**Background**

Crews who install and repair optical fibre have to join fibres on poles, in trenches and in street cabinets. They need a portable fusion splicer: a battery instrument that welds two fibres end to end with an electric arc, then shrinks a protective sleeve over the joint. They also want an optical power meter and a red fault-finding light in the same case. We expect to sell 3,000 a year. It is a middle-priced professional tool, so cost matters, but not before the quality of the joint.

**Goals**

- Average loss of 0.03 dB or less on single-mode fibre whose cores lie up to 0.5 µm off centre.
- Pull every joint with 2.25 N before it is released.
- Shrink a 60 mm sleeve within 25 s.
- 100 joints and sleeves on one charge.
- Screen readable from the front and from the rear, staying where it is put.
- Battery and electrodes changed without tools; battery release under 25 N.

**Constraints**

- At most 160 mm each way with the screen folded, and 1.6 kg with battery.
- Work from -10 to 50 °C and in a 10 m/s wind; survive a 0.76 m fall.
- No high voltage while the splicing area is open.
- Fibre: 0.125 mm glass with 0.25 mm coating, 0.9 mm buffer, 3 mm cord or 2 x 3 mm drop cable.
- Connections: 2.5 mm ferrules for meter and light; USB type A, 5 V, 0.5 A; adapter 13.5 V, 5 A, with 5.5 x 2.1 mm barrel plug; 1/4-20 tripod screw; neck strap.
- We build fibre test instruments by hand at benches, with ordinary hand tools. We have no optical or ceramic shop, and tooling must pay back at this volume.

## Design

**What 0.03 dB asks of the alignment**

Two fibres offset sideways by d lose about 4.34 (d/w)² dB, where w, the radius of the light spot, is about 5 µm. So 0.03 dB allows 0.4 µm. Fixed grooves would line up the outsides of the glass, but two cores each 0.5 µm off centre can then miss by 1 µm, which costs 0.17 dB. The machine has to see the cores and move the fibres.

A two-axis stage on each side would need four alignment drives. I let each fibre move along one line only, with the two lines crossing at right angles. Together they cover every direction with two drives. A feed on each side and a focus drive for each of two microscopes make six motors.

Each V-groove sits on an arm that rises at 45° from a bending neck 1 mm thick. A neck has no play, which a small slide would have. A fine screw lifts the arm 16 mm from the neck, measured level, and the groove moves 1.41 times as far as the screw. A 20-step motor directly on an M3 x 0.35 screw, at 32 microsteps, would move the fibre 0.77 µm at a time: too coarse. Two 3:1 gear pairs bring that to 0.086 µm. One screw turn each way gives ±0.5 mm at the fibre.

The gears need backlash, 0.1 mm a pair, and that loses about 1.2 µm at the fibre on each reversal. Every alignment must therefore end from the same side, with the cameras watching.

The arms are moulded in PA6-GF30. Nylon takes up water and grows, but the machine aligns afresh for each joint.

**Feeding glass without buckling it**

Each holder rides on a bought miniature ball guide with ±2 mm of travel. A 20:1 geared stepper turns the feed screw, 0.9 µm a full step. At 30 mN·m and 15 % screw efficiency it can push 2π x 30 / 0.35 x 0.15 = 80 N, far above the 2.25 N pull test. A spring keeps the thread on one flank. It gives only 1.3 N at the outer end, so the pull test can cross the thread's play; alignment is over by then.

A sprung ceramic foot presses the glass into its groove with 0.11 N, which causes about 0.08 N of drag. The holder has a long thin nose, so at most 10.2 mm of glass stands free between foot and nose. With both ends held, that buckles at 4π²EI/L² = 0.33 N.

The holder has three grooves in a row, for coating, buffer and cord, all on one axis. One holder then takes every fibre in the brief. Magnets close its lid.

**One frame for everything that must agree**

Grooves, guides, electrodes and microscopes all sit on one A380 die casting, 112 mm long with a 3 mm plate. A moulded frame would need no milling, but a warp of 0.3 mm over that length would use up more than half of the 0.5 mm that an arm can correct each way. The faces that locate the fibre line and the electrodes are milled in one set-up.

The microscopes look up at 45° from below, at right angles to each other, towards backlights in the cover. Each slides ±1 mm in an oiled bronze bush to focus. A single camera would need a mirror beside the arc, where it would get dirty.

The electrodes stand 2 mm apart. Each lies in a PPS seat under a small cover with one thumb screw.

**Stacking it inside 160 mm**

Six 18650 cells make a flat pack 24.4 mm thick in its case. Standing upright behind the oven, it would take the depth from 133 to about 159 mm and put the cells beside the heat. I lay it at the bottom, with the boards above it and the frame hung under the deck. The oven stands on the deck behind the splicing bay.

The pack slides out at the front, under the raised screen. A key lets it in one way only. A sprung cup pushes it 6 mm out, past the 5 mm that its contacts engage.

The screen hangs from the deck's front edge and swings 180°: folded down it faces the front, upright it faces the rear. Its two friction hinges hold 0.3 N·m together. The screen weighs under 0.15 kg with its centre 50 mm from the hinge, so it needs 0.07 N·m. The price of this layout is that the open wind cover hides most of the upright screen from the rear.

**Keeping wind out and voltage in**

The cover closes on a raised rim with two magnets. At each fibre inlet two foam blocks meet and squeeze each other from 4 to 3 mm. A baffle stands behind the hinge gaps. Under each magnet's steel keeper a Hall sensor has to cut the arc supply when the cover opens. Either must do so by itself: with only one, a sensor that sticks would leave the electrodes live under the open cover.

**Heating the sleeve**

The trough is 0.5 mm aluminium, 72 mm long, and weighs 1.2 g. With the 1 g heater it needs about 360 J to reach 200 °C, or 11 s at 32 W, before the sleeve takes its share. At the pack's nominal 11.1 V it gives 27 W, which takes 13 s. Between its screws the trough grows 0.3 mm. Its 2.5 mm holes on 2.2 mm screws give no more than that, so one must become a slot. Housing and clamps are PPS-GF40 because of the heat. A fan under the oven then cools the sleeve.

The same fan draws air through the case from slots at the rear. Carrying 6 W away at a 15 K rise takes 0.33 l/s, and the fan's free flow is 0.7 l/s.

**Making 3,000 a year**

The case parts are injection-moulded PC-ABS with walls of about 2 mm and draft of 0.6 to 1°. Deck, chassis, side panels, wind cover and battery case are V0 grade. The pads and feet are moulded EPDM; foam seals and holder pads are cut with a steel-rule die. Holders and carriages are zinc castings, drilled afterwards. Lead screws, nuts and microscope barrels are turned. Motors, guides, ceramics, lenses, cameras, arc supply, cells, screen and hinges are bought, which suits a maker without an optical shop.

**Order of assembly**

Gears, microscopes, arms and feeds go on the frame. Keys, oven and screen go on the deck, and the frame is screwed under it. V-grooves, holders and electrodes are fitted from above, through the bay's floor, and both V-grooves are glued under one straight gauge fibre. Then the cover is pinned on. The base takes its rails, feet and ejector, then the chassis with the boards. The deck goes on top, the side panels close the case, and the battery slides in last.

**Check against the brief**

- Size: met, 137 x 133 x 135 mm over the pads.
- Mass: met on the parts list at about 1.4 kg of the 1.6 kg allowed; to be weighed.
- Loss of 0.03 dB: to be tested. The step is fine enough; friction and lost motion decide the rest.
- 2.25 N pull: the drive is ample, but nothing in the model sets or measures the force: the feed needs a force sensor or a calibrated spring. The grip of the holder's rubber pad is to be tested.
- Sleeve: 60 mm fits the trough; the 25 s is to be tested on a nearly empty pack.
- 100 joints: 57.7 Wh gives 2,080 J each. Oven and arc take about 830 J, which leaves 5 W for four minutes. Met on paper for a new, warm pack; to be tested cold.
- Screen: holding met, and both directions with the cover shut; from the rear with it open, this waits for the buyer's answer.
- Tool-free changes: met. The battery latch needs about 16 N of the 25 N allowed: 7 N from its spring, and friction from the ejector's 15 N.
- Temperature and wind: to be tested.
- 0.76 m fall: to be tested, and my main worry. The frame is screwed straight to four ribbed bosses, with nothing soft between. The steel strap brackets stand 1.1 mm further out than the upper side pads, and a fall upside down lands on the painted cap. Before release the side pads must outreach the brackets, the cap needs a bumper, and the shock on the bosses must be worked out.
- High voltage: each cover sensor has its own lead, but the circuit by which either alone cuts the arc supply isn't in the model yet; to be drawn and tested.
- Fibre sizes: the splicing holders take all of them. In the oven, 3 mm cord and 2 x 3 mm drop cable lie under the end clamps and keep them from shutting, so nothing holds the lid down: missed there. 0.9 mm buffer is to be tested. The clamps need thick soft silicone foam instead of their 1 mm rubber pads, on shorter ribs, to shut over 3 mm. Foam that gives way so far presses a 0.25 mm coating only lightly, so its thickness and grip have to be found by trial.
- Connections: sockets, tripod thread and strap rings met as drawn. The adapter isn't shown to suffice: at 13.5 V the heater takes 40 W, the arc 15 W and the rest about 9 W, before losses, out of 67 W. The board must hold the heater off during an arc.
- Hand tools: missed at the battery case, which is welded by ultrasound; it needs screws, or the pack's maker must close it.
- Cost: not costed, nor is the tooling's payback; both are to be worked out.

**To do next**

All three, and the changes named above, hold up the release of the model that follows: it doesn't have those changes or the foam of 2, and a yes to 3 would change the layout.

1. Cover sensors, tried with either one stuck. The left one sits 1 mm above an alignment motor, whose magnet must not hold it on when the cover is open: try that too.
2. Foam in the oven clamps, tried on every fibre size.
3. Ask the buyer whether the screen must be readable from the rear with the cover open too.

design.py (build123d, millimetres) builds the pieces and their assembly, and ends with product, the parts list, where each made piece names the folder of its shop programs. Its other words: bodies: what moves as one, the first standing still; joins: how the copies of a body hold; joints: a tree, each at 0 in the pose drawn; stops: copies that meet at the end of a range; couples: gears, screws, belts and cables; followers: pushed along until they touch; springs: their two ends; cables: drawn only; order: each copy with the way it comes from, and how far; show: about six seconds of the product at work; limbs: a latch, tab or flap that bends as part of its piece; yearly: how many are made in a year; spec: the ratings, loads, sizes and flows of such a product. Part 1 of 3:

FILE: design.py
"""Portable six-motor core-aligning fibre fusion splicer."""
from functools import cache
from math import acos, cos, pi, radians, sin, tan

from build123d import *


WALL, DRAFT, PLAY, RUN = 2, 1, 0.1, 0.2  # RUN: play of a pin in a moulded eye
BLEND, SHUT_OFF = WALL / 2, 4  # radius where a moulding's walls meet inside, and lean of a mould's shut-off faces
PILOT, CLEAR, INSERT_D = 1.8, 2.5, 3.5  # holes for 2.2 tapping screws and M2.5 inserts

# Case: x = 0 in the middle, y = 0 at the deck's front, z = 0 on the floor
DECK_X, DECK_Y, DECK_LOW, DECK_TOP = 63, 128, 91, 104.5
CEILING = DECK_TOP - WALL
SIDE_X, FRONT_Y, REAR_Y, BELT_Z, FLANGE_X = 62.3, 13, 126, 23, 46
INNER_X = SIDE_X - WALL
BASE_LOW, BASE_TOP, LIP_Z = 8.2, 10.4, 5.6
TUNNEL_X, ROOF_LOW, ROOF_TOP = 55, 35.5, 37.5
MOUTH = [(FLANGE_X, 0), (55.5, 0), (55.5, 37), (FLANGE_X, ROOF_TOP)]  # cut from the panel's front flange for the battery
SIDE_SCREW_Y, SIDE_SCREW_Z = 80.5, (26.3, 87)
END_SCREW_X, END_SCREW_Z = 50.5, (42, 85.5)
FEET = [(x, y) for x in (-40, 40) for y in (18, 110)]  # fore and aft places
TRIPOD = (0, 68)  # socket for a 1/4-20 UNC tripod screw
RIB, TRIPOD_RINGS = 1.5, (22, 46)
LEGS = [(x, y) for x in (-55.6, 55.6) for y in (45, 111.5)]
RAIL_SCREWS, RAIL_RIB_X, RAIL_BOSS_X, PANEL_GATE_Y = [(38, 16), (118, 16)], 57.3, 59.3, 70
NOSE_X, BAR_X = 66, 64
PAD_T, PAD_H, FRAME_T, PAD_Z, LOW_PAD_Z = 2.5, 5.2, 0.8, 97.1, 16.8
LONG_PAD_Y, SMALL_PAD_Y, LOW_PAD_Y = 42.3, [85 + 9.3 * i for i in range(3)], [80.5 + 9.3 * i for i in range(3)]
NOSE_PAD = [(4.5, 10.6), (18.5, 10.6), (23.8, 15.5), (22.2, 18.8), (8.5, 18.8), (4.5, 16)]
RAIL_PAD = [(28, 11.5), (43.8, 11.5), (48, 15.4), (47, 17.2), (30.8, 17.2), (27, 14)]
STRAP_Y, STRAP_Z, STRAP_PITCH, STRAP_T, CURL_R, RING_Z, RING_D = 68.5, 97, 5.5, 0.8, 1, 92, 1.6
PORT, WELL_X, PEG_Y = (94, 45.7), 58, -11.6
TEST_Y, JACK_Y, USB_Y, USB_X = (91.5, 101), 91.1, 101.3, 59.8  # behind the flaps

# Keys and lamps
KEY_Y, KEY_X, KEY_TOP = 25, [15.4 * i for i in range(-3, 4)], 106.6
LAMPS, LAMP_TURN = [(-45, 48), (45, 48)], 20
BOARD_T, KEY_BOARD_Z, SWITCH_H = 1.6, 96.8, 5.1  # 6 x 6 tact switches
KEY_SCREWS = [(-51, 38), (-23, 35.5), (23, 35.5), (51, 38)]

# Screen: origin on its hinge, z out of the glass
SCREEN_AT, TILT = (0, 8, 99.3), 63
SCREEN_X, SCREEN_Y, NECK_X, NECK_Y, FACE_Z, HUMP_Z = 59.5, (-86.3, -13.3), 22.8, 5.3, 7.8, -5
GLASS, GLASS_Y = (105.5, 67.2), -49.7
SCREEN_SCREWS = [(s * x, y) for s in (-1, 1) for x, y in ((55.3, -80), (55.3, -40), (18, -9))]
BARREL_X, LEAF_X, LEAF_Z, TRAY_Z = (10, 20.8), (35, 41), -2.5, (1.4, 3)
SCREEN_LEAD_X = 34  # the lead leaves the right hinge in a wide bend and passes the deck's rib here

# Wind cover
HINGE_Y, HINGE_Z, KNUCKLE_R, PIN_D, PIN_X = 45, 110.8, 3.4, 4, 23.8
PIN_TAP, PIN_DRILL = 6, 8
POSTS = [(-18, -10.8), (-2.7, 2.7), (10.8, 18)]
RIM_Z, SHOULDER_Z, CROWN_R = 106.4, 118.5, 200
CROWN = [(41.7, 111.5), (43, 116), (46.5, 120.6), (52, 124), (60, 126.6), (70, 128.6), (80, 129.7), (90, 130), (101, 129.7)]
COVER_PLAN = [(23, 36, 3), (23, 49, 8), (56.5, 63, 6), (56.5, 84.5, 3), (42, 99, 4)]
COVER_TOP = [(16, 37, 3), (16, 55, 12), (41, 65.5, 4), (41, 85, 3), (28.5, 97.5, 4)]
CAP_H, CAP_R, COVER_OPEN = 4.6, 400, 92  # open, the cap stands clear of the upright screen
KEEPERS, KEEPER_L, BAFFLE_Y = [(-35, 93.8), (35, 93.8)], 6, 51.2
# Two blocks of soft foam, 10 kPa, meet at each fibre and squeeze each other from 4 to 3; the upper has no spring of its own
SEAL, SEAL_X, SEAL_GAP = (3, 8, 4), 53.2, 3
ARM_Z, ARM_SCREW_X, PRESSER_X, PRESSER_SEATS = 8, 14, 6, (11.6, 16.6)  # above the fibre

# Splicing unit: origin at the splice, right half; the left half is the same turned about z
SPLICE = (0, 75, 110)
PLATE_TOP, PLATE_LOW, CORE_DRAFT = -24, -27, 3
MOUNTS = [(x, y) for x in (-33, 33) for y in (-29, 29)]
STAGE_X, FEED_TRAVEL, GUIDE_Z, CARRIAGE_Z, HOLDER_Z = 36, 2, -16, -8, -5
RAIL_HOLES, BLOCK_HOLES = (-15, 15), [(4, 6), (-4, -6)]
HOLDER_PEGS, RAIL_W = (-8, 8), 7
FEED_Y, FEED_Z, FEED_WALL, SPRING_SEAT, ARM_X, MOTOR_HOLES = 20, -21, 42.5, 21.5, (-6, 0), (-10, 10)
SPRING_L = STAGE_X + ARM_X[0] - SPRING_SEAT
ARM_SWEEP = (STAGE_X + ARM_X[0] - FEED_TRAVEL, STAGE_X + ARM_X[1] + FEED_TRAVEL)
FLEX_X, NECK_AT, FLEX_SCREWS, FLEX_SPRING_Y, FLEX_BOSS_Z, GROOVE_Z = 11.5, -16, (-25.5, -30), 8, -18, -4.5
FLEX_PEGS, GROOVE_Y, PEG_D, PEG_H, ANVIL = (-21, -7.5), 2.8, 2, 1.5, (3, 1)
# A full step feeds 0.9 um through the motor's 20:1 gears; at 32 microsteps, one aligns 0.09 um and focuses 0.55 um
MODULE, PINION, WHEEL, FINE_PITCH = 0.5, 12, 36, 0.35
GEAR_STEP = MODULE * (PINION + WHEEL) / 2 * cos(radians(45))
IDLER, ALIGN_MOTOR = [(FLEX_X + i * GEAR_STEP, -i * GEAR_STEP) for i in (1, 2)]
SHOULDER_L, GEAR_Z = 10, -33.2
IDLER_WHEEL, IDLER_TOP, IDLER_GATE = (-32, -29.5), PLATE_LOW - 0.15, 3  # the gate lies on the hub's top, at this radius
SCOPE_BOSS, FOCUS_TRAVEL, FOCUS_X, COLLAR, CAMERA_HOLES, OBJECTIVE_D = (30, 42), 1, 18.5, (18, 21), (-10.8, 10.8), 11
MOUNT_D, BUSH = (SCOPE_BOSS[1] + FOCUS_TRAVEL, 47), (COLLAR[1] + FOCUS_TRAVEL, SCOPE_BOSS[1])
FOCUS_LUG, SPIGOT_H = (32.5, 38.5), 1.5
SEAT_SCREW, SEAT_PEGS, SEAT_Z, THUMB, ARC_GAP = (14.5, 18), [(11, 18), (18, 18)], -4, (-7, 12.3), 2
CAP_Y, CONTACT, CONTACT_Z, CONTACT_HOLES = 18.5, (14, 2.6, 0.3), -2.05, (-11, -8.5)  # the electrode's cap bends the leaf down by 0.25
ARC_LEAD, LIGHT_HOLE = (-15.5, CAP_Y), (27, -17)
LID_PIN, LID_MAGNET, LID_OPEN, HOLDER_SCREW_Z = (10.8, 1.7), (2.5, -6), 104, -2
LID_BORE = 2.03  # reamed, so that the lid can't cock on its pin and lift its nose off the fibre
NOSE, BUFFER_STEP, CORD_STEP = -20.5, -15, -11  # where a holder's grooves for coating, buffer and cord begin
HOLDER_X, NOSE_Y, NOSE_Z, LID_X, CHANNEL_Y = 13, 4, -2, 11, 1.7

# Oven
OVEN_X, OVEN_Y, OVEN_TOP, TROUGH_Y, BED_Z = 54, (105.5, 121), 121.5, 115.3, 114.5
OVEN_PIN, OVEN_OPEN, CLAMP_X = (123.2, 119.5), 94, (37, 57.4)
OVEN_SCREW_X, TROUGH_SCREW_X, TROUGH_Z, OVEN_PIN_L, CLAMP_MAGNET = 46, 33.5, 112, 28, (45.5, 109)
FAN_Y, FAN_Z, FAN_HOLES = 115.5, 98.5, [(-8, -8), (8, 8)]

# Battery and electronics
BATTERY_X, BATTERY_Y, BATTERY_SEAM, BATTERY_TOP, CASE_T = 52.5, (15, 112), 28, 34.8, 1.8
LATCH_Y, LATCH_TRAVEL, PLUG_X, PLUG_HOLES = 20, 3, 33, [(21, 117), (45, 117)]  # bolt and plug
BOLT_X, KEYWAY_X, KEYWAY_Z = 11, 27.5, 33.2
EJECTOR_X, EJECTOR_TOP, EJECTOR_TRAVEL, EJECTOR_WALL = 6, 22.4, (-2, 6), REAR_Y - WALL - 0.15
BOARD_AT, BOARD_SIZE = (0, 81, 42.5), (88, 78)
BOARD_HOLES = [(x, y) for x in (-40, 40) for y in (-35, 27)]
MOTOR_ROWS = {"align": -21, "feed": -9, "focus": 3}
SOCKETS = {"battery": (27, 34), "heater": (10, 34), "arc": (-3.5, 34), "fan": (-16.5, 34), "adapter": (-28, 33.3), "usb": (-39, 16), "optics": (39, 16), "screen": (27, -34), "keys": (4, -34),
           "right camera": (-15, -34), "left camera": (-29, -34), "lights": (-13, -26), "right sensor": (15, -26), "left sensor": (-39, 34),
           **{f"{hand} {drive}": (x, y) for hand, x in (("right", 39), ("left", -39)) for drive, y in MOTOR_ROWS.items()}}  # on the main board
KEY_SOCKET = (-37, 34.5)
ARC_Y, ARC_HOLES = 29, (-26, 26)


def poly(points, r=0):
    """Polygon with corners rounded to r, or to each point's third number."""
    with BuildSketch() as s:
        Polygon(*[p[:2] for p in points], align=None)
        for p in points:
            if radius := p[2] if len(p) > 2 else r:
                fillet(s.vertices().sort_by_distance((*p[:2], 0))[0], radius)
    return s.sketch


def rect(u0, u1, v0, v1, r=0):
    return poly([(u0, v0), (u1, v0), (u1, v1), (u0, v1)], r)


def discs(places, d):
    with BuildSketch() as s:
        with Locations(*places):
            Circle(d / 2)
    return s.sketch


def whole(half):
    """An outline from its right half."""
    return poly(half + [(-p[0], *p[1:]) for p in reversed(half)])


def grown(sketch, by):
    with BuildSketch() as s:
        add(sketch)
        offset(amount=by, kind=Kind.INTERSECTION)
    return s.sketch


def prism(sketch, a, b, axis="Z", draft=0):
    """The sketch, drawn at a on the axis and extruded to b, narrowing by draft. Sketches lie in (y, z), (x, z) or (x, y)."""
    plane = {"X": Plane.YZ.offset(a), "Y": Plane.XZ.offset(-a), "Z": Plane.XY.offset(a)}[axis]
    way = (0, 0, abs(b - a))
    solids = [Solid.extrude_taper(f, way, draft) if draft else Solid.extrude(f, way) for f in sketch.faces()]
    return Part([plane * (s if (b > a) != (axis == "Y") else s.mirror(Plane.XY)) for s in solids])


def boss(*extrusion, **how):
    add(prism(*extrusion, **how))


def cut(*extrusion, **how):
    add(prism(*extrusion, **how), mode=Mode.SUBTRACT)


def keep(*extrusion, **how):
    add(prism(*extrusion, **how), mode=Mode.INTERSECT)


def hollow(room, floor=Axis.Z, r=BLEND):
    """Cuts a room, rounded round its floor, the last face along that axis."""
    add(room.fillet(r, room.faces().sort_by(floor)[-1].edges()), mode=Mode.SUBTRACT)


def blend(part, *places, r=BLEND):
    """Rounds the inside corners that pass nearest to these places."""
    fillet([min(part.edges(), key=lambda edge: edge.distance_to(at)) for at in places], r)


def spun(*profile):
    """A solid of revolution about z, from (radius, z) corners."""
    return Solid.revolve(Plane.XZ * poly(profile).face(), 360, Axis.Z)


def pair(shape):
    return [shape, shape.mirror(Plane.YZ)]


def on_deck(points):
    return [(x, y + SPLICE[1]) for x, y in points]


# ---------------------------------------------------------------- case

def slanted(length):
    """Outline of an upper pad."""
    return poly([(-length / 2, PAD_H / 2), (length / 2 - 4, PAD_H / 2), (length / 2, -PAD_H / 2), (4 - length / 2, -PAD_H / 2)], 0.7)


def flat_pad(outline):
    with BuildPart() as p:
        boss(outline, -PAD_T / 2, PAD_T / 2, "X")
        chamfer(p.edges().group_by(Axis.X)[0] + p.edges().group_by(Axis.X)[-1], 0.4)
    return p.part


def make_long_pad():
    return flat_pad(slanted(24.5))


def make_small_pad():
    return flat_pad(slanted(8.4))


def make_nose_pad():
    return flat_pad(poly(NOSE_PAD, 0.7))


def make_rail_pad():
    return flat_pad(poly(RAIL_PAD, 0.7))


@cache
def corner_body(play):
    """A corner pad round a case corner at the origin."""
    h = PAD_H / 2 + play
    with BuildPart() as p:
        boss(poly([(-14.7 - play, -PAD_T), (PAD_T, -PAD_T, 3), (PAD_T, 20), (0, 20), (0, 0, 2), (-14.7 - play, 0)]), -h, h)
        cut(poly([(13.3 + play, -h), (21, -h), (21, h), (17.3 + play, h)]), -1, 4, "X")
    return p.part


def make_corner_pad_a():
    return corner_body(0)


def make_corner_pad_b():
    return corner_body(0).mirror(Plane.YZ)


CORNERS_A = [Location((DECK_X, 0, PAD_Z)), Location((-DECK_X, DECK_Y, PAD_Z), (0, 0, 180)), Location((BAR_X, REAR_Y, LOW_PAD_Z), (180, 0, 0))]
CORNERS_B = [Location((-DECK_X, 0, PAD_Z)), Location((DECK_X, DECK_Y, PAD_Z), (0, 0, 180)), Location((-BAR_X, REAR_Y, LOW_PAD_Z), (180, 0, 0))]


def inlet_tower(play):
    y = SPLICE[1]
    return poly([(y - 7 - play, DECK_TOP), (y + 7 + play, DECK_TOP), (y + 4.4 + play, 113 + play, 0.8), (y - 4.4 - play, 113 + play, 0.8)])


def lamp_outline(x, y, length, width):
    with BuildSketch() as s:
        with Locations((x, y)):
            SlotOverall(length, width, rotation=LAMP_TURN * x / abs(x))
    return s.sketch


NOTCH = NECK_X + 0.5, SCREEN_AT[1] + FACE_Z


def screen_notch():
    return prism(whole([(NOTCH[0] + 0.2, -1), NOTCH]), DECK_LOW, DECK_TOP)


def floor_openings():
    """What the right half of the splicing unit takes of the bay's floor."""
    reach = 11.7 + FEED_TRAVEL
    with BuildSketch() as s:
        add(rect(STAGE_X - reach, STAGE_X + reach, -9.7, 9.7, 1.5))
        add(rect(ARM_SWEEP[0] - 0.7, ARM_SWEEP[1] + 0.7, 0, 13.2, 1))
        add(rect(FLEX_X - 3.7, FLEX_X + 3.7, -11.2, FLEX_SPRING_Y, 1))
        add(discs([(FLEX_X, FLEX_SPRING_Y)], 8.2))
        add(rect(-4.2, 4.2, -13.6, -3.6, 1.5))
        add(electrode_post())
        add(discs([ARC_LEAD], 2.5))
    return s.sketch


def gussets(x, y):
    """Four ribs that brace a boss of the frame against the deck."""
    ribs, foot = [], SPLICE[2] + PLATE_TOP + 1
    for axis, at, across, (a, b) in (("Y", x, y, (12, 5.2)), ("X", y, x, (6, 12 if y > SPLICE[1] else 6))):
        web = poly([(at - a, CEILING), (at + b, CEILING), (at + 3, foot), (at - 3, foot)])
        sides = (at - 15, at + 15), (across - RIB / 2, across + RIB / 2)
        plan = rect(*sides[0], *sides[1]) if axis == "Y" else rect(*sides[1], *sides[0])
        ribs.append(prism(web, across - 1, across + 1, axis) & prism(plan, CEILING, foot, draft=0.6))
    return ribs

def make_deck():
    y, (notch_x, notch_y) = SPLICE[1], NOTCH
    frame_z = (PAD_Z - 3.8, PAD_Z + 3.8)
    with BuildPart() as p:
        boss(rect(-DECK_X, DECK_X, 0, DECK_Y, 2), DECK_LOW, DECK_TOP)
        keep(whole([(DECK_X, DECK_LOW), (DECK_X, DECK_TOP, 3)]), 0, DECK_Y, "Y")
        keep(poly([(0, DECK_LOW), (DECK_Y, DECK_LOW), (DECK_Y, DECK_TOP, 3), (4.5, DECK_TOP, 3), (0, 102.3, 1)]), -DECK_X, DECK_X, "X")
        # Raised frames, with a pocket for each pad
        frames = prism(rect(-DECK_X - FRAME_T, DECK_X + FRAME_T, -FRAME_T, DECK_Y + FRAME_T, 2.8), *frame_z)
        frames -= prism(poly([(53.3, frame_z[1]), (59, frame_z[0]), (82.5, frame_z[0]), (77.2, frame_z[1])]), -70, 70, "X")
        add(frames - prism(rect(-46.8, 46.8, -2, 0), *frame_z))
        boss(rect(-5, 5, DECK_LOW, PAD_Z), DECK_Y, DECK_Y + FRAME_T, "Y")  # gate pad
        for at, length in [(LONG_PAD_Y, 24.5)] + [(at, 8.4) for at in SMALL_PAD_Y]:
            add(pair(prism(Pos(at, PAD_Z) * grown(slanted(length), PLAY), DECK_X, 66, "X")), mode=Mode.SUBTRACT)
        add([c for at in (CORNERS_A[:2]) for c in pair(at * corner_body(PLAY))], mode=Mode.SUBTRACT)
        # Hollow underside, with the rib that meets the chassis
        room = prism(rect(WALL - DECK_X, DECK_X - WALL, WALL - 0.2, DECK_Y - WALL, 1.5), DECK_LOW, CEILING, draft=DRAFT)
        room -= prism(poly([(0, 100), (5, CEILING), (0, CEILING)]), -DECK_X, DECK_X, "X")
        room -= pair(prism(poly([(24, 14), (56.5, 14), (61.7, 26), (61.7, 31), (55.2, 16, 2), (24, 16)]), CEILING, DECK_LOW, draft=DRAFT))
        room -= prism(rect(-notch_x - WALL, notch_x + WALL, 1, notch_y + WALL, 1), CEILING, DECK_LOW, draft=DRAFT)
        for bay in room.solids():
            hollow(bay)
        add(screen_notch(), mode=Mode.SUBTRACT)
        cut(poly([(4.7, DECK_LOW), (11.3, DECK_LOW), (11.05, 102.4, 1), (4.95, 102.4, 1)]), -25.5, 25.5, "X")  # the hinges' collars bear in these slots
        cut(Pos(SCREEN_LEAD_X, 0) * whole([(2, DECK_LOW), (1.7, 101)]), 13, 17, "Y")
        # Tabs for the panel screws and pads behind the strap brackets
        add(pair(prism(rect(INNER_X, DECK_X - 1.1, SIDE_SCREW_Y - 5.5, SIDE_SCREW_Y + 5.5), DECK_LOW, CEILING, draft=0.6)), mode=Mode.SUBTRACT)
        add(pair(prism(rect(INNER_X - 4, INNER_X + 0.2, SIDE_SCREW_Y - 4, SIDE_SCREW_Y + 4), CEILING, 83.2, draft=0.6)))
        add(pair(prism(rect(END_SCREW_X - 4, END_SCREW_X + 4, 119.7, 124.2), CEILING, 82, draft=0.6)))
        add(pair(prism(rect(DECK_X - 4.4, DECK_X - 1, STRAP_Y - 6, STRAP_Y + 6), CEILING, DECK_LOW, draft=0.6)))
        add(pair(prism(discs([(SIDE_SCREW_Y, SIDE_SCREW_Z[1])], INSERT_D), 55, INNER_X + 1, "X")), mode=Mode.SUBTRACT)
        add(pair(prism(discs([(STRAP_Y + s * STRAP_PITCH / 2, STRAP_Z) for s in (-1, 1)], INSERT_D), 58, DECK_X, "X")), mode=Mode.SUBTRACT)
        cut(discs([(s * END_SCREW_X, END_SCREW_Z[1]) for s in (-1, 1)], INSERT_D), 119, 125, "Y")
        # Bay: rim, seal ledges, inlet towers, hinge posts, keeper bosses and floor
        rim = prism(grown(whole(COVER_PLAN), 0.3), DECK_TOP, RIM_Z) - prism(rect(-30, 30, 30, HINGE_Y - KNUCKLE_R), DECK_TOP, RIM_Z)
        add(rim - prism(grown(whole(COVER_PLAN), -WALL) & rect(-60, 60, HINGE_Y - 1, 100), DECK_TOP, RIM_Z))
        boss(grown(whole(COVER_PLAN), -1) & rect(-35, 35, BAFFLE_Y - 1, BAFFLE_Y + 1), DECK_TOP, RIM_Z)
        add(pair(prism(rect(SEAL_X - 1.6, 55.5, y - 4.1, y + 4.1), DECK_TOP, SPLICE[2] - SEAL_GAP)))
        tower = prism(inlet_tower(0), 54, 59, "X") & prism(rect(54.9, 58.2, 60, 90), DECK_TOP, 114, draft=DRAFT)
        add(pair(tower - prism(poly([(y - 1.7, 108), (y + 1.7, 108), (y + 1.8, 114), (y - 1.8, 114)]), 54, 59, "X")))
        post = poly([(HINGE_Y - 3.5, DECK_TOP), (HINGE_Y + 3.5, DECK_TOP), (HINGE_Y + 3.35, HINGE_Z + KNUCKLE_R, 3.3), (HINGE_Y - 3.35, HINGE_Z + KNUCKLE_R, 3.3)])
        for x0, x1 in POSTS:
            add(prism(post, x0 - 1, x1 + 1, "X") & prism(rect(x0 - 0.05, x1 + 0.05, 40, 50), DECK_TOP, 115, draft=0.6))
            cut(rect(x0 + 1.7, x1 - 1.7, HINGE_Y - 1.7, HINGE_Y + 1.7), CEILING, 107.2, draft=DRAFT)
            boss(rect(x0, x1, HINGE_Y - 4.18, HINGE_Y - 2.5), DECK_TOP, HINGE_Z - 1, draft=0.6)  # the open cover's stop
        cut(discs([(HINGE_Y, HINGE_Z)], PIN_D - 0.035), -19, 19, "X")
        boss(discs(KEEPERS, 7), DECK_TOP, RIM_Z)
        boss(discs(KEEPERS, 7), CEILING, RIM_Z - KEEPER_L)
        cut(discs(KEEPERS, 4.05), 100, RIM_Z)
        add([Pos(*SPLICE[:2]) * h * prism(floor_openings(), CEILING, DECK_TOP) for h in HALVES], mode=Mode.SUBTRACT)
        cut(discs(on_deck([LIGHT_HOLE]), 4), CEILING, DECK_TOP)
        # Key recess, key windows and lamp mounds
        cut(rect(-55, 55, KEY_Y - 6.6, KEY_Y + 7, 1), DECK_TOP - 0.4, DECK_TOP)
        for x in KEY_X:
            cut(rect(x - 6.4, x + 6.4, KEY_Y - 5.2, KEY_Y + 5.2, 1.2), CEILING, DECK_TOP)
        for lamp in LAMPS:
            boss(lamp_outline(*lamp, 20, 8.5), DECK_TOP, DECK_TOP + 0.7, draft=72)
            cut(lamp_outline(*lamp, 6.1, 2.1), CEILING, RIM_Z)
        # Bosses for frame, key board and hinges, and the fan's duct
        boss(discs(on_deck(MOUNTS), 8), CEILING, SPLICE[2] + PLATE_TOP, draft=0.6)
        add([side for at in on_deck(MOUNTS[2:]) for rib in gussets(*at) for side in pair(rib)])
        cut(discs(on_deck(MOUNTS), INSERT_D), SPLICE[2] + PLATE_TOP, CEILING, draft=0.6)
        fan = [(x, FAN_Y + y) for x, y in FAN_HOLES]
        leaves = [(s * x, SCREEN_AT[1]) for s in (-1, 1) for x in LEAF_X]
        boss(rect(-10.3, 10.3, FAN_Y - 10.3, DECK_Y - 1) - rect(-8.8, 8.8, FAN_Y - 8.8, DECK_Y), CEILING, FAN_Z, draft=DRAFT)
        for places, z in ((KEY_SCREWS, KEY_BOARD_Z + BOARD_T), (leaves, SCREEN_AT[2] + LEAF_Z), (fan, FAN_Z)):
            boss(discs(places, 4.6), CEILING, z, draft=DRAFT)
            cut(discs(places, PILOT), z, CEILING + (0 if places is leaves else 1.3))
        cut(rect(-5.5, 7.5, FAN_Y - 7, FAN_Y + 3.5, 2), CEILING, DECK_TOP)
        cut(discs([(s * OVEN_SCREW_X, TROUGH_Y) for s in (-1, 1)], CLEAR), CEILING, DECK_TOP)
        cut(discs([(20, TROUGH_Y)], 5), CEILING, DECK_TOP)  # heater lead
    return p.part


def octagon(length, height, r):
    a, b = length / 2, height / 2
    return poly([(s * u, t * v) for s, t, way in ((1, 1, 1), (-1, 1, -1), (-1, -1, 1), (1, -1, -1)) for u, v in ((a, b - 4.5), (a - 6, b))[::way]], r)


def well(by):
    return rect(-8 - by, 12.6 + by, -7.8 - by, 7.8 + by, 4.5 + by)


@cache
def side_panel():
    outer = [(FLANGE_X, FRONT_Y), (57, FRONT_Y + 0.1, 1), (SIDE_X, 26, 4), (SIDE_X, REAR_Y - 0.15, 2), (FLANGE_X, REAR_Y)]
    inner = [(FLANGE_X, REAR_Y - 1.8), (INNER_X, REAR_Y - 1.95, 0.5), (INNER_X, 26.4), (55.6, FRONT_Y + 2), (FLANGE_X, FRONT_Y + 1.9)]
    with BuildPart() as p:
        boss(poly(outer + inner), BELT_Z, DECK_LOW)
        cut(poly(MOUTH), 10, 16, "Y")
        # Raised field between two swage lines; it fades out toward both ends
        upper = [(118, 68.5), (77, 69.8, 12), (65, 77.3, 12), (33, 77.5)]
        lower = [(33, 36), (65, 36.3, 12), (77, 29.8, 12), (118, 28.6)]
        field = prism(poly(upper + lower), SIDE_X, SIDE_X + 0.9, "X", 70)
        add(field & prism(poly([(SIDE_X, 34), (SIDE_X + 0.8, 58), (SIDE_X + 0.8, 96), (SIDE_X, 117)]), BELT_Z, DECK_LOW))
        for y, h, x in ((36.5, 4.2, 0.7), (48.3, 5.3, 1.1), (61, 6.6, 1.2)):
            tip = y + 1.2 * h
            boss(poly([(y, 57.2), (tip, 57.2 + h), (tip + 1, 57.2 + h), (y + 0.7 * h, 57.2), (tip + 1, 57.2 - h), (tip, 57.2 - h)]), SIDE_X, SIDE_X + x, "X")
        # Port: rim, seat of the flap, and the well behind it
        boss(Pos(*PORT) * octagon(33, 24, 6), SIDE_X, SIDE_X + 1.4, "X", 10)
        boss(Pos(*PORT) * well(1.8), INNER_X, WELL_X - WALL, "X", DRAFT)
        cut(Pos(*PORT) * octagon(28.4, 20.2, 2), SIDE_X, 66, "X")
        cut(Pos(*PORT) * well(0), SIDE_X, WELL_X, "X", DRAFT)
        cut(Pos(*PORT) * discs([(PEG_Y, 0)], 2.5), INNER_X - 3, SIDE_X, "X")
        cut(discs([(SIDE_SCREW_Y, z) for z in SIDE_SCREW_Z], 2.9), INNER_X, 66, "X")
        cut(discs([(END_SCREW_X, z) for z in END_SCREW_Z], 2.9), 0, DECK_Y, "Y")
    return p.part


def make_right_panel():
    with BuildPart() as p:
        add(side_panel())
        cut(discs([(y, PORT[1]) for y in TEST_Y], 6.1), 50, WELL_X, "X")
    return p.part


def make_left_panel():
    with BuildPart() as p:
        add(side_panel())
        cut(discs([(JACK_Y, PORT[1])], 8.1), 50, WELL_X, "X")
        # The USB socket stands on a step, so that a plug's grip stays outside the well, and lies in a sleeve
        boss((Pos(*PORT) * well(0.3)) & rect(USB_Y - 4.2, 120, 0, 60), WELL_X, USB_X, "X")
        boss(rect(USB_Y - 2.95, USB_Y + 4.3, PORT[1] - 7.9, PORT[1] + 7.9, 0.5), WELL_X - WALL, 53, "X")
        cut(rect(USB_Y - 2.95, USB_Y + 2.95, PORT[1] - 6.65, PORT[1] + 6.65, 0.5), 50, USB_X, "X")
    return p.part.mirror(Plane.YZ)


def make_port_flap():
    """Built on the panel's face, x outward; the peg is its tether."""
    with BuildPart() as p:
        boss(octagon(28, 19.8, 2), 0, 2, "X")
        chamfer(p.edges().group_by(Axis.X)[-1], 0.6)
        cut(poly([(0.9, 8.5), (2.1, 9.6), (2.1, 0)]), -6.5, 6.5)  # finger scoop
        add(prism(well(0.25), 0, -1.8, "X") - prism(well(-1), 0, -1.8, "X"))  # lip, tight in the well
        add(Plane.YZ * Pos(PEG_Y, 0) * spun((0, 0), (1.25, 0), (1.25, -WALL), (1.55, -WALL), (1.55, -2.4), (0.9, -4), (0, -4)))
    return p.part


def make_base():
    with BuildPart() as p:
        boss(poly([(FRONT_Y, BASE_LOW), (REAR_Y - 0.2, BASE_LOW), (REAR_Y, BELT_Z), (FRONT_Y + 0.2, BELT_Z), (FRONT_Y, BASE_TOP)]), -INNER_X, INNER_X, "X")
        hollow(prism(rect(WALL - INNER_X, INNER_X - WALL, FRONT_Y + 3.5, REAR_Y - WALL, 1.5), BELT_Z, BASE_TOP, draft=0.6), -Axis.Z)
        cut(discs(LEGS, 4.9), BASE_TOP, BASE_TOP + BLEND)  # flat seats for the chassis' legs
        cut(whole([(TUNNEL_X + 0.2, BASE_TOP), (TUNNEL_X + 0.4, BELT_Z)]), 0, 20, "Y")
        # Shelf in front of the battery, with its lip
        boss(poly([(0, BASE_TOP - 2), (0.1, LIP_Z), (2.2, LIP_Z), (2.3, BASE_LOW, BLEND), (FRONT_Y, BASE_LOW), (FRONT_Y, BASE_TOP), (1.2, BASE_TOP)]), -INNER_X, INNER_X, "X")
        add(pair(prism(rect(INNER_X - 4.3, INNER_X + 1, SIDE_SCREW_Y - 4, SIDE_SCREW_Y + 4), BASE_TOP, 30, draft=0.6)))
        for y, z in RAIL_SCREWS:
            add(pair(prism(rect(RAIL_RIB_X - 0.05, INNER_X - 1, y - 3.5, y + 3.5), BASE_TOP, z + 3.5, draft=0.6)))
        keep(rect(-INNER_X, INNER_X, -1, REAR_Y), 0, 40)
        add(pair(prism(discs([(SIDE_SCREW_Y, SIDE_SCREW_Z[0])], INSERT_D), 55, INNER_X, "X")), mode=Mode.SUBTRACT)
        add(pair(prism(discs(RAIL_SCREWS, CLEAR), 56, INNER_X, "X")), mode=Mode.SUBTRACT)
        add(pair(prism(discs(RAIL_SCREWS, 4.9), RAIL_BOSS_X, INNER_X, "X")), mode=Mode.SUBTRACT)
        cut(discs(LEGS, CLEAR), BASE_LOW, BASE_TOP)
        # Spigots for the feet, and the tripod boss
        boss(discs(FEET, 10), BASE_LOW, 3, draft=DRAFT)
        cut(discs(FEET, 7), 3, BASE_LOW, draft=DRAFT)
        boss(discs([TRIPOD], 12), BASE_LOW, 2.8, draft=DRAFT)
        # Spokes and rings behind the lip carry the tripod's boss
        spoke = rect(-TRIPOD_RINGS[1], TRIPOD_RINGS[1], -RIB / 2, RIB / 2)
        for turn in range(0, 180, 30):
            boss(Pos(*TRIPOD) * Rot(0, 0, turn) * spoke, BASE_LOW, LIP_Z)
        for r in TRIPOD_RINGS:
            boss(discs([TRIPOD], 2 * r + RIB) - discs([TRIPOD], 2 * r - RIB), BASE_LOW, LIP_Z)
        cut(discs([TRIPOD], 8), 2.8, 9)
        # Guides and stops of the ejector
        x, y = EJECTOR_X + PLAY, BATTERY_Y[1] + 0.3
        guide = poly([(x, y), (x + 4.8, y), (x + 4.8, REAR_Y - 1), (x + 3.1, REAR_Y - 1), (x + 3.1, y + 1.7), (x, y + 1.7)])
        add(pair(prism(guide, BASE_TOP, EJECTOR_TOP - 1, draft=0.6)))
    return p.part


def make_foot():
    with BuildPart() as p:
        add(spun((0, 0), (7.5, 0), (9.2, BASE_LOW), (4.98, BASE_LOW), (4.89, 3), (0, 3)))
    return p.part


@cache
def make_right_rail():
    nose = [(0, LIP_Z), (45.5, LIP_Z), (55, 18), (51, BELT_Z), (6, BELT_Z), (0, 18.5)]
    step = [(1.8, 8.3), (43.5, 8.8), (51, 17.3), (50.3, 18.2), (31, 18.2), (26.4, 21.3), (7, 21.3), (1.8, 17.3)]
    with BuildPart() as p:
        boss(rect(46, REAR_Y, BASE_TOP, BELT_Z), INNER_X, BAR_X, "X", DRAFT)
        boss(poly([(74.6, 13), (REAR_Y - 0.1, 13), (REAR_Y - 0.1, 20.6), (80, 20.6)]), BAR_X, BAR_X + FRAME_T, "X")
        cut(poly([(BAR_X - 2, REAR_Y), (BAR_X + FRAME_T, REAR_Y - 2), (66, REAR_Y - 2), (66, REAR_Y)]), 0, 30)
        boss(poly(nose, 0.8), INNER_X, NOSE_X, "X", DRAFT)
        boss(poly(step, 0.5), NOSE_X, NOSE_X + FRAME_T, "X")
        cut(poly([(33.5, 19.3), (50.5, 19.3), (49, 21.6), (31, 21.6)], 0.4), NOSE_X - 1.2, 68, "X")
        boss(poly([(56.5, 11.2), (68.5, 11.2), (74.5, 19), (62.5, 19)]), BAR_X - 0.1, NOSE_X, "X", 20)
        cut(poly([(61.7, 13.4), (67.5, 13.4), (70, 16.6), (64.2, 16.6)]), BAR_X - 0.5, 68, "X")
        for outline in (NOSE_PAD, RAIL_PAD):
            cut(grown(poly(outline, 0.7), PLAY), NOSE_X, 68, "X")
        for y in LOW_PAD_Y:
            add(Pos(BAR_X, y, LOW_PAD_Z) * Rot(0, 180, 0) * prism(grown(slanted(8.4), PLAY), 0, -2, "X"), mode=Mode.SUBTRACT)
        add(CORNERS_A[2] * corner_body(PLAY), mode=Mode.SUBTRACT)
        # Cored from behind, with two screw bosses and room for the panel's gate
        cut(grown(poly(nose), -1.9), INNER_X, NOSE_X - 2.7, "X")
        cut(rect(56, REAR_Y - 3, BASE_TOP + 1.8, BELT_Z - 1.8), INNER_X, BAR_X - WALL, "X")
        boss(discs(RAIL_SCREWS, 4.6), RAIL_BOSS_X, BAR_X - 0.5, "X")
        cut(discs(RAIL_SCREWS[:1], PILOT), RAIL_BOSS_X, 64.5, "X")
        cut(discs(RAIL_SCREWS[1:], PILOT), RAIL_BOSS_X, BAR_X, "X")
        cut(rect(PANEL_GATE_Y - 4, PANEL_GATE_Y + 4, BELT_Z - 0.6, BELT_Z), INNER_X, SIDE_X, "X")
    return p.part


def make_left_rail():
    return make_right_rail().mirror(Plane.YZ)


def air_inlet():
    # Slots in the rear wall
    return [prism(rect(5 * i - 1.25, 5 * i + 1.25, 48, 66, 1.2), REAR_Y - 3, DECK_Y, "Y") for i in range(-4, 5)]

def make_chassis():
    # Front and rear walls on the battery tunnel
    front, rear, x = FRONT_Y + 2, REAR_Y - 2, FLANGE_X - 0.3
    board = [(u, v + BOARD_AT[1]) for u, v in BOARD_HOLES] + [(u, ARC_Y) for u in ARC_HOLES]
    with BuildPart() as p:
        boss(whole([(TUNNEL_X, front), (TUNNEL_X, 25), (58.2, 25), (58.2, 70), (TUNNEL_X, 74), (TUNNEL_X, rear)]), ROOF_LOW, ROOF_TOP)
        boss(poly([(front - 1, ROOF_LOW), (front + 1.3, ROOF_LOW), (front + 0.8, DECK_LOW), (front - 1, DECK_LOW)]), -x, x, "X")
        boss(poly([(rear + 1.5, BELT_Z), (rear + 1.5, DECK_LOW), (rear - 0.3, DECK_LOW), (rear - 0.8, ROOF_LOW + 1), (rear - 0.6, BELT_Z)]), -x, x, "X")
        blend(p, (0, front + 1.3, ROOF_TOP), (0, rear - 0.8, ROOF_TOP), (0, rear - 0.8, ROOF_LOW))
        for y0, y1, top in ((front - 1, front + 4.5, DECK_LOW), (rear - 4.5, rear + 1, 81.7)):
            add(pair(prism(rect(44, TUNNEL_X, y0, y1), ROOF_TOP, top, draft=0.6) & prism(rect(0, 60, front, rear), 0, 100)))
        gusset = prism(poly([(front + 3, ROOF_TOP), (40, ROOF_TOP), (front + 3, 75)]), 50, 60, "X")
        add(pair(gusset & prism(rect(52.7, TUNNEL_X, front, 42), ROOF_TOP, 76, draft=0.6)))
        tunnel = poly([(BATTERY_X + 0.3, front), (TUNNEL_X, front), (TUNNEL_X, 114.2), (47, 114.2), (47, BATTERY_Y[1]), (BATTERY_X + 0.3, BATTERY_Y[1], 1.5)])
        add(pair(prism(tunnel, ROOF_LOW, BASE_TOP, draft=0.6)))
        blend(p, *[(s * BATTERY_X, sum(BATTERY_Y) / 2, ROOF_LOW) for s in (-1, 1)])
        boss(discs(LEGS, 5.2), ROOF_LOW + 1, BASE_TOP, draft=0.6)
        boss(discs(LEGS, 5.2), ROOF_LOW + 1, ROOF_TOP)
        cut(discs(LEGS, PILOT), BASE_TOP, 18.7)
        cut(discs(LEGS, 2.6), ROOF_TOP, 24, draft=0.6)
        boss(discs(board, 5), ROOF_TOP, BOARD_AT[2], draft=DRAFT)
        cut(discs(board, PILOT), ROOF_LOW + 1.2, BOARD_AT[2])
        boss(discs(PLUG_HOLES, 4.6), ROOF_TOP, 40.5, draft=DRAFT)
        cut(discs(PLUG_HOLES, PILOT), ROOF_LOW, 40.5)
        cut(rect(PLUG_X - 8, PLUG_X + 8, 116, 122.3, 1), ROOF_LOW, ROOF_TOP)  # battery lead, with its plug
        cut(rect(-BOLT_X - 0.6, BOLT_X + 0.6, LATCH_Y - 2.2, LATCH_Y + 2.5), ROOF_LOW, ROOF_TOP)  # latch keep
        boss(rect(KEYWAY_X - 0.9, KEYWAY_X + 0.9, front + 3, 45), ROOF_LOW, KEYWAY_Z + 0.3)  # lets the battery in one way only
        boss(rect(-0.9, 0.9, BATTERY_Y[1] + 0.3, rear), ROOF_LOW, BELT_Z, draft=0.6)  # keeps the ejector down
        cut(discs([(s * END_SCREW_X, z) for s in (-1, 1) for z in END_SCREW_Z], INSERT_D), 0, 20, "Y")
        cut(discs([(s * END_SCREW_X, END_SCREW_Z[0]) for s in (-1, 1)], INSERT_D), 119, DECK_Y, "Y")
        add(air_inlet(), mode=Mode.SUBTRACT)
    return p.part


BRACKET_W, BRACKET_H, BRACKET_HOLE = 11, 8.2, 2.7


def make_strap_bracket():
    """Origin on the ring's axis."""
    r = CURL_R + STRAP_T
    with BuildPart() as p:
        with BuildSketch(Plane.XZ):
            Circle(r)
            Circle(CURL_R, mode=Mode.SUBTRACT)
            add(rect(-r, 0, 0, r), mode=Mode.SUBTRACT)
            add(rect(-r, -CURL_R, 0, BRACKET_H))
        extrude(amount=BRACKET_W / 2, both=True)
        fillet(p.edges().filter_by(Axis.X).group_by(Axis.Z)[-1], 1)
        cut(discs([(s * STRAP_PITCH / 2, STRAP_Z - RING_Z) for s in (-1, 1)], BRACKET_HOLE), -r, 0, "X")
    return p.part


RING_PATH, RING_R = [(0.2, 0), (7.6, 0), (7.6, -7), (0, -12.6), (-7.6, -7), (-7.6, 0), (-0.2, 0)], 2


def make_strap_ring():
    with BuildPart() as p:
        with BuildLine(Plane.YZ) as path:
            FilletPolyline(*RING_PATH, radius=RING_R)
        with BuildSketch(Plane.XZ.offset(-RING_PATH[0][0])):
            Circle(RING_D / 2)
        sweep(path=path.wire())
    return p.part


def make_key():
    """Silicone boot key on the key board; its plunger stands just over the switch."""
    top, flange = KEY_TOP - KEY_BOARD_Z - BOARD_T, CEILING - KEY_BOARD_Z - BOARD_T
    with BuildPart() as p:
        boss(rect(-7.5, 7.5, -6.5, 6.5, 1), 0, flange)
        boss(rect(-6.2, 6.2, -5, 5, 1), flange, top, draft=DRAFT)
        chamfer(p.edges().group_by(Axis.Z)[-1], 0.4)
        cut(rect(-6.5, 6.5, -5.5, 5.5, 1), 0, flange - 0.7)
        cut(rect(-5.3, 5.3, -4.1, 4.1, 1), 0, top - 1.2, draft=DRAFT)
        boss(discs([(0, 0)], 3.5), top - 1.2, SWITCH_H + 0.2, draft=3)
    return p.part


def make_lamp_lens():
    """Origin under the deck."""
    with BuildPart() as p:
        with BuildSketch():
            SlotOverall(6, 2)
        extrude(amount=2.9)
        boss(rect(-4.2, 4.2, -2, 2, 1), -2.4, 0)
    return p.part


def make_key_board():
    with BuildPart() as p:
        boss(whole([(54.2, 18.3), (54.2, 52), (38.5, 52), (38.5, 39.5, 1)]), 0, BOARD_T)
        cut(discs(KEY_SCREWS, CLEAR), 0, BOARD_T)
    return p.part


def make_main_board():
    with BuildPart() as p:
        Box(*BOARD_SIZE, BOARD_T, align=(Align.CENTER, Align.CENTER, Align.MIN))
        cut(discs(BOARD_HOLES, CLEAR), 0, BOARD_T)
    return p.part


# ---------------------------------------------------------------- screen

def screen_outline(by=0, neck=NECK_Y):
    return whole([(SCREEN_X - by, SCREEN_Y[0] + by, 5 - by), (SCREEN_X - by, SCREEN_Y[1] - by, 5 - by), (NECK_X - by, SCREEN_Y[1] - by), (NECK_X - by, neck)])


def hinge_seats():
    add(pair(prism(rect(*BARREL_X, -3.05, 3.05), -2.98, 2.98)), mode=Mode.SUBTRACT)
    cut(discs([(0, 0)], 4.4), -NECK_X - 1, NECK_X + 1, "X")


def make_screen_bezel():
    w, h = GLASS[0] / 2 + PLAY, GLASS[1] / 2 + PLAY
    with BuildPart() as p:
        boss(screen_outline(), 0, FACE_Z - 1, draft=DRAFT)
        boss(screen_outline(0.12), FACE_Z - 1, FACE_Z, draft=45)
        keep(poly([(-90, 0), (NECK_Y, 0), (NECK_Y - 0.15, FACE_Z, 5), (-90, FACE_Z)]), -60, 60, "X")
        # Cored from behind round the panel's tray, which ribs tie to the neck
        tray = prism(rect(-w, w, GLASS_Y - h, SCREEN_Y[1]), FACE_Z - 2.6, TRAY_Z[0], draft=DRAFT)
        ribs = [rib for x in (9.4, NECK_X - 1) for rib in pair(prism(rect(x - 0.9, x + 0.9, -40, -4), FACE_Z - 2.6, 0, draft=DRAFT))]
        add(prism(screen_outline(1.8, -4.5), 0, FACE_Z - 2.6, draft=DRAFT) - tray - ribs, mode=Mode.SUBTRACT)
        cut(rect(-8.5, 8.5, -6, 2.5), 0, 4, draft=DRAFT)
        cut(rect(-w, w, GLASS_Y - h, GLASS_Y + h), FACE_Z - 1.2, FACE_Z)
        hollow(prism(rect(1.5 - w, w - 1.5, GLASS_Y - h + 1.5, GLASS_Y + h - 1.5), FACE_Z - 1.2, TRAY_Z[1], draft=DRAFT), -Axis.Z, (TRAY_Z[1] - TRAY_Z[0]) / 2)
        cut(rect(-4, 4, -27, -22, 2), *TRAY_Z)  # panel's lead
        cut(rect(-12.3, 12.3, -12.4, 0, 1.5), FACE_Z - 0.3, FACE_Z)  # seat of the name plate
        hinge_seats()
        for x, y in SCREEN_SCREWS[3:]:
            add(pair(prism(rect(x - 3, x + 3.6, y - 2.3, y + 2.3), FACE_Z - 2.6, 0, draft=DRAFT)))
        blend(p, *[(s * x, y, FACE_Z - 2.6) for s in (-1, 1) for x in (w, SCREEN_X - 1.8) for y in (-60, -28)], r=CASE_T / 2)
        blend(p, *[(0, y, FACE_Z - 2.6) for y in (GLASS_Y - h, SCREEN_Y[0] + 1.8)], r=CASE_T / 4)
        cut(discs(SCREEN_SCREWS, PILOT), 0, 5.9, draft=0.6)
    return p.part


def make_screen_back():
    hump = [(56, -34), (56, -18.5), (NECK_X - 0.1, -18.5), (NECK_X - 0.1, NECK_Y)]
    with BuildPart() as p:
        boss(screen_outline(), 0, -2.6, draft=20)
        boss(whole(hump), 0, HUMP_Z, draft=DRAFT)
        keep(poly([(-90, 0), (NECK_Y, 0), (NECK_Y - 0.1, HUMP_Z, 3), (-31, HUMP_Z), (-34, -2.6), (-90, -2.6)]), -60, 60, "X")
        cut(whole([(54, -30), (54, -20.5), (NECK_X - 2, -20.5), (NECK_X - 2, -4.5), (8.5, -4.5), (8.5, 2.5)]), 0, -3)
        hinge_seats()
        boss(discs([s for s in SCREEN_SCREWS if s[1] > -18], 6.8), -3, 0)
        cut(discs(SCREEN_SCREWS, CLEAR), HUMP_Z, 0)
        cut(discs(SCREEN_SCREWS, 4.6), HUMP_Z, -1.2, draft=0.6)
    return p.part


def make_touch_panel():
    w, h = GLASS[0] / 2, GLASS[1] / 2
    with BuildPart() as p:
        boss(rect(-w, w, -h, h), -1.2, 0)
        boss(rect(2 - w, w - 2, 2 - h, h - 2), -4.6, -1.2)
    return p.part


def make_hinge_barrel():
    with BuildPart() as p:
        boss(rect(-3, 3, -3, 3, 0.5), BARREL_X[0] + PLAY, BARREL_X[1] - PLAY, "X")
        cut(discs([(0, 0)], 4.05), *BARREL_X, "X")
    return p.part


def make_hinge_leaf():
    with BuildPart() as p:
        boss(discs([(0, 0)], 4), BARREL_X[0] + PLAY, 26, "X")
        boss(discs([(0, 0)], 6), NECK_X + PLAY, 26, "X")
        boss(rect(-3.8, 3.8, LEAF_Z - 1.5, 2.6), 25.6, 27, "X")
        boss(rect(25.6, LEAF_X[1] + 3.5, -3.8, 3.8), LEAF_Z - 1.5, LEAF_Z)
        cut(discs([(0, 0)], 2.8), 0, 28, "X")
        cut(discs([(x, 0) for x in LEAF_X], CLEAR), -5, 0)
    return p.part


# ---------------------------------------------------------------- wind cover

@cache
def dome(lift=0, back=0, radius=CROWN_R):
    """All that lies under the cover's crown, which is an arc across the machine."""
    axis, turn = Axis((0, 0, 130 - radius), (0, 1, 0)), 8800 / radius
    with BuildPart() as p:
        with BuildSketch(Plane.YZ):
            with BuildLine():
                crown = Spline(*[(y + back, z + lift) for y, z in CROWN])
                Polyline(crown @ 1, (CROWN[-1][0] + back, 90), (CROWN[0][0] + back - 0.5, 90), crown @ 0)
            make_face()
        revolve(axis=axis, revolution_arc=turn)
    return p.part.rotate(axis, -turn / 2)


@cache
def cover_body(wall):
    """The cover's outer body, or with a wall the room in it."""
    knee, foot = SHOULDER_Z - wall / 2, RIM_Z - wall / 2
    with BuildPart() as p:
        for plan, by, z in ((COVER_PLAN, 0.1 - wall, foot), (COVER_PLAN, -0.1 - wall, knee), (COVER_TOP, -0.1 - wall, knee + 12.5)):
            with BuildSketch(Plane.XY.offset(z)):
                add(grown(whole(plan), by))
        loft(ruled=True)
        add(dome(-0.95 * wall, 0.8 * wall), mode=Mode.INTERSECT)
    return p.part


def hinge_slots():
    return [prism(rect(x0 - 0.3, x1 + 0.3, 38, HINGE_Y + 4.2), RIM_Z - 1, 115, draft=0.6) for x0, x1 in POSTS]


def make_wind_cover():
    y, z = SPLICE[1:]
    arm = [(s * ARM_SCREW_X, y) for s in (-1, 1)]
    with BuildPart() as p:
        add(cover_body(0))
        add(cover_body(WALL), mode=Mode.SUBTRACT)
        blend(p, (0, 96, 125.5))  # all round under the crown
        # Hinge
        cut(rect(-30, 30, 30, HINGE_Y), RIM_Z, HINGE_Z)
        boss(discs([(HINGE_Y, HINGE_Z)], 2 * KNUCKLE_R), PLAY - PIN_X, PIN_X - PLAY, "X")
        add(prism(poly([(43, HINGE_Z), (HINGE_Y + KNUCKLE_R, HINGE_Z), (HINGE_Y + 3.6, 121), (43, 121)]), -22.5, 22.5, "X") & cover_body(1))
        add(hinge_slots(), mode=Mode.SUBTRACT)
        cut(discs([(HINGE_Y, HINGE_Z)], PIN_D + RUN), -PIN_X, PIN_X, "X")
        add(pair(prism(discs([(HINGE_Y, HINGE_Z)], 5.6), PIN_X - PLAY, 27, "X")), mode=Mode.SUBTRACT)
        # A baffle keeps the wind of the hinge's gaps from the arc
        add(prism(rect(-35, 35, BAFFLE_Y - 0.9, BAFFLE_Y + 0.9), 126, RIM_Z, draft=0.6) & cover_body(1))
        blend(p, (0, HINGE_Y + 3.6, 119), (0, BAFFLE_Y - 0.9, 120.4), (0, BAFFLE_Y + 0.9, 121.4), r=BLEND / 2)
        # Fibre inlets: a hood round the deck's tower, a tongue in its slot, a ledge for the seal
        hood = prism(inlet_tower(1.5), 55, 59, "X") & prism(rect(50, 57.9, 60, 90), RIM_Z, 116, draft=DRAFT)
        add(pair(hood))
        add(pair(prism(inlet_tower(0.3), 54.2, 59, "X")), mode=Mode.SUBTRACT)
        add(pair(prism(rect(55.2, 57.7, y - 1.4, y + 1.4), 113.5, z + 1.3)))
        add(pair(prism(rect(SEAL_X - 1.6, SEAL_X + 1.5, y - 4, y + 4), 123, z + SEAL_GAP) & cover_body(0.5)))
        # Bosses for magnets, presser arm and presser springs
        for places, d, low in ((KEEPERS, 7, RIM_Z), (arm, 7.6, z + ARM_Z + 2), ([(s * PRESSER_X, y) for s in (-1, 1)], 4.4, z + PRESSER_SEATS[1])):
            add(prism(discs(places, d + 0.5), 130, low, draft=0.6) & cover_body(1))
        add(prism(discs(KEEPERS, 4.05), RIM_Z, RIM_Z + 2.2), mode=Mode.SUBTRACT)
        cut(discs(KEEPERS, 3.2), RIM_Z + 2.2, 123, draft=0.6)
        cut(discs(arm, 5.1), 132, z, draft=0.6)
    return p.part


@cache
def cap_plan():
    with BuildSketch() as s:
        with BuildLine():
            nose = ThreePointArc((-17.8, 62.5), (0, 50), (17.8, 62.5))
            flank = Spline(nose @ 1, (19.8, 70), (24.5, 83), (32.5, 95.5), tangents=(nose % 1, (0.6, 0.8)))
            mirror(flank, Plane.YZ)
            Line(flank @ 1, (-32.5, 95.5))
        make_face()
    return s.sketch


def cap_room():
    return whole([(7, 54.5, 3), (14.5, 62, 5), (17.3, 74), (21.3, 84), (26.5, 92.6, 1)])


def make_cap():
    y, z = SPLICE[1:]
    arm = [(s * ARM_SCREW_X, y) for s in (-1, 1)]
    top = lambda by: dome(CAP_H + by, 0, CAP_R)
    with BuildPart() as p:
        boss(cap_plan(), 118, 137, draft=0.6)
        add(top(0), mode=Mode.INTERSECT)
        chamfer(p.faces().sort_by(Axis.Z)[-1].edges(), 2.3)
        add(dome(0.05), mode=Mode.SUBTRACT)
        add(prism(cap_room(), 118, 137, draft=0.6) & top(-2), mode=Mode.SUBTRACT)
        # Three chevrons, a bar with four ticks at each end, and the seat of the name plate
        marks = [whole([(0.3, at), (w, at + 0.55 * w), (w, at + 0.55 * w + 1.2), (0.3, at + 2.8)]) for at, w in ((58, 4.5), (64, 5.7), (70.5, 7))]
        marks += [rect(-10, 10, 78.5, 80.5)] + [rect(s * x - 0.5, s * x + 0.5, 78.5, 80.5) for s in (-1, 1) for x in (11.5, 13.5, 15.5, 17.5)]
        skin = top(0.4) - top(-1)
        add([prism(m, 125, 137) & skin for m in marks])
        add(prism(rect(-14, 14, 83, 90, 1), 125, 137) - top(-0.3), mode=Mode.SUBTRACT)
        add(prism(discs(arm, 4.9), 134, z + ARM_Z + 2.1, draft=0.6) & top(-1))
        cut(discs(arm, PILOT), z + ARM_Z + 2, 131, draft=0.6)
    return p.part


def make_hinge_pin():
    with BuildPart() as p:
        Cylinder(PIN_D / 2, 2 * PIN_X)
        chamfer(p.edges().filter_by(GeomType.CIRCLE), 0.3)
        tapped, drilled = PIN_X - PIN_TAP, PIN_X - PIN_DRILL
        hole = spun((0, PIN_X), (1.25, PIN_X), (1.25, tapped), (1.025, tapped), (1.025, drilled + 0.6), (0, drilled))
        add([hole, hole.mirror(Plane.XY)], mode=Mode.SUBTRACT)
    return p.part


CLAMP_PAD, FIBRE_PAD, CORD_PAD = (12, 3, 1), (5, 3, 1), (12, 3, 3)


def die_cut(length, width, thickness):
    with BuildPart() as p:
        with BuildSketch():
            RectangleRounded(length, width, 0.5)
        extrude(amount=thickness)
    return p.part


def make_seal():
    return die_cut(*SEAL)


# An arch holds each backlight on a microscope's axis, 7 from the bare electrode
WING = [(4.5, ARM_Z), (4.7, 12.4), (7.6, 12.4), (12, ARM_Z), (14.3, ARM_Z), (14.2, 8.6), (8.4, 14.4), (2.9, 14.4), (2.7, ARM_Z + 1)]
WING_X = 2.4


def make_presser_arm():
    # Origin at the splice
    feet = [(s * PRESSER_X, 0) for s in (-1, 1)]
    with BuildPart() as p:
        boss(rect(-ARM_SCREW_X - 4, ARM_SCREW_X + 4, -4.5, 4.5, 4), ARM_Z, ARM_Z + 2)
        add(prism(whole(WING), -3, 3, "X") & prism(rect(-WING_X, WING_X, -15, 15), ARM_Z, 15, draft=DRAFT))
        boss(discs(feet, 5.6), ARM_Z, 5, draft=DRAFT)
        cut(discs(feet, 3 + RUN), 0, 12)
        cut(discs([(s * ARM_SCREW_X, 0) for s in (-1, 1)], CLEAR), 0, 12)
    return p.part


def make_presser_foot():
    z = PRESSER_SEATS[0]
    return spun((0, 0), (1.3, 0), (1.5, 0.2), (1.5, z - 1), (2.2, z - 1), (2.2, z), (1.3, z), (1.3, z + 2.4), (0, z + 2.4))


# ---------------------------------------------------------------- splicing unit

def along_scope(d, p):
    """(y, z) at d down the front microscope's axis and p above it."""
    return (-(d + p) * cos(radians(45)), (p - d) * cos(radians(45)))


SCOPE = Rot(135, 0, 0)  # z down the front microscope's axis
HALVES = [Rot(0, 0, 0), Rot(0, 0, 180)]
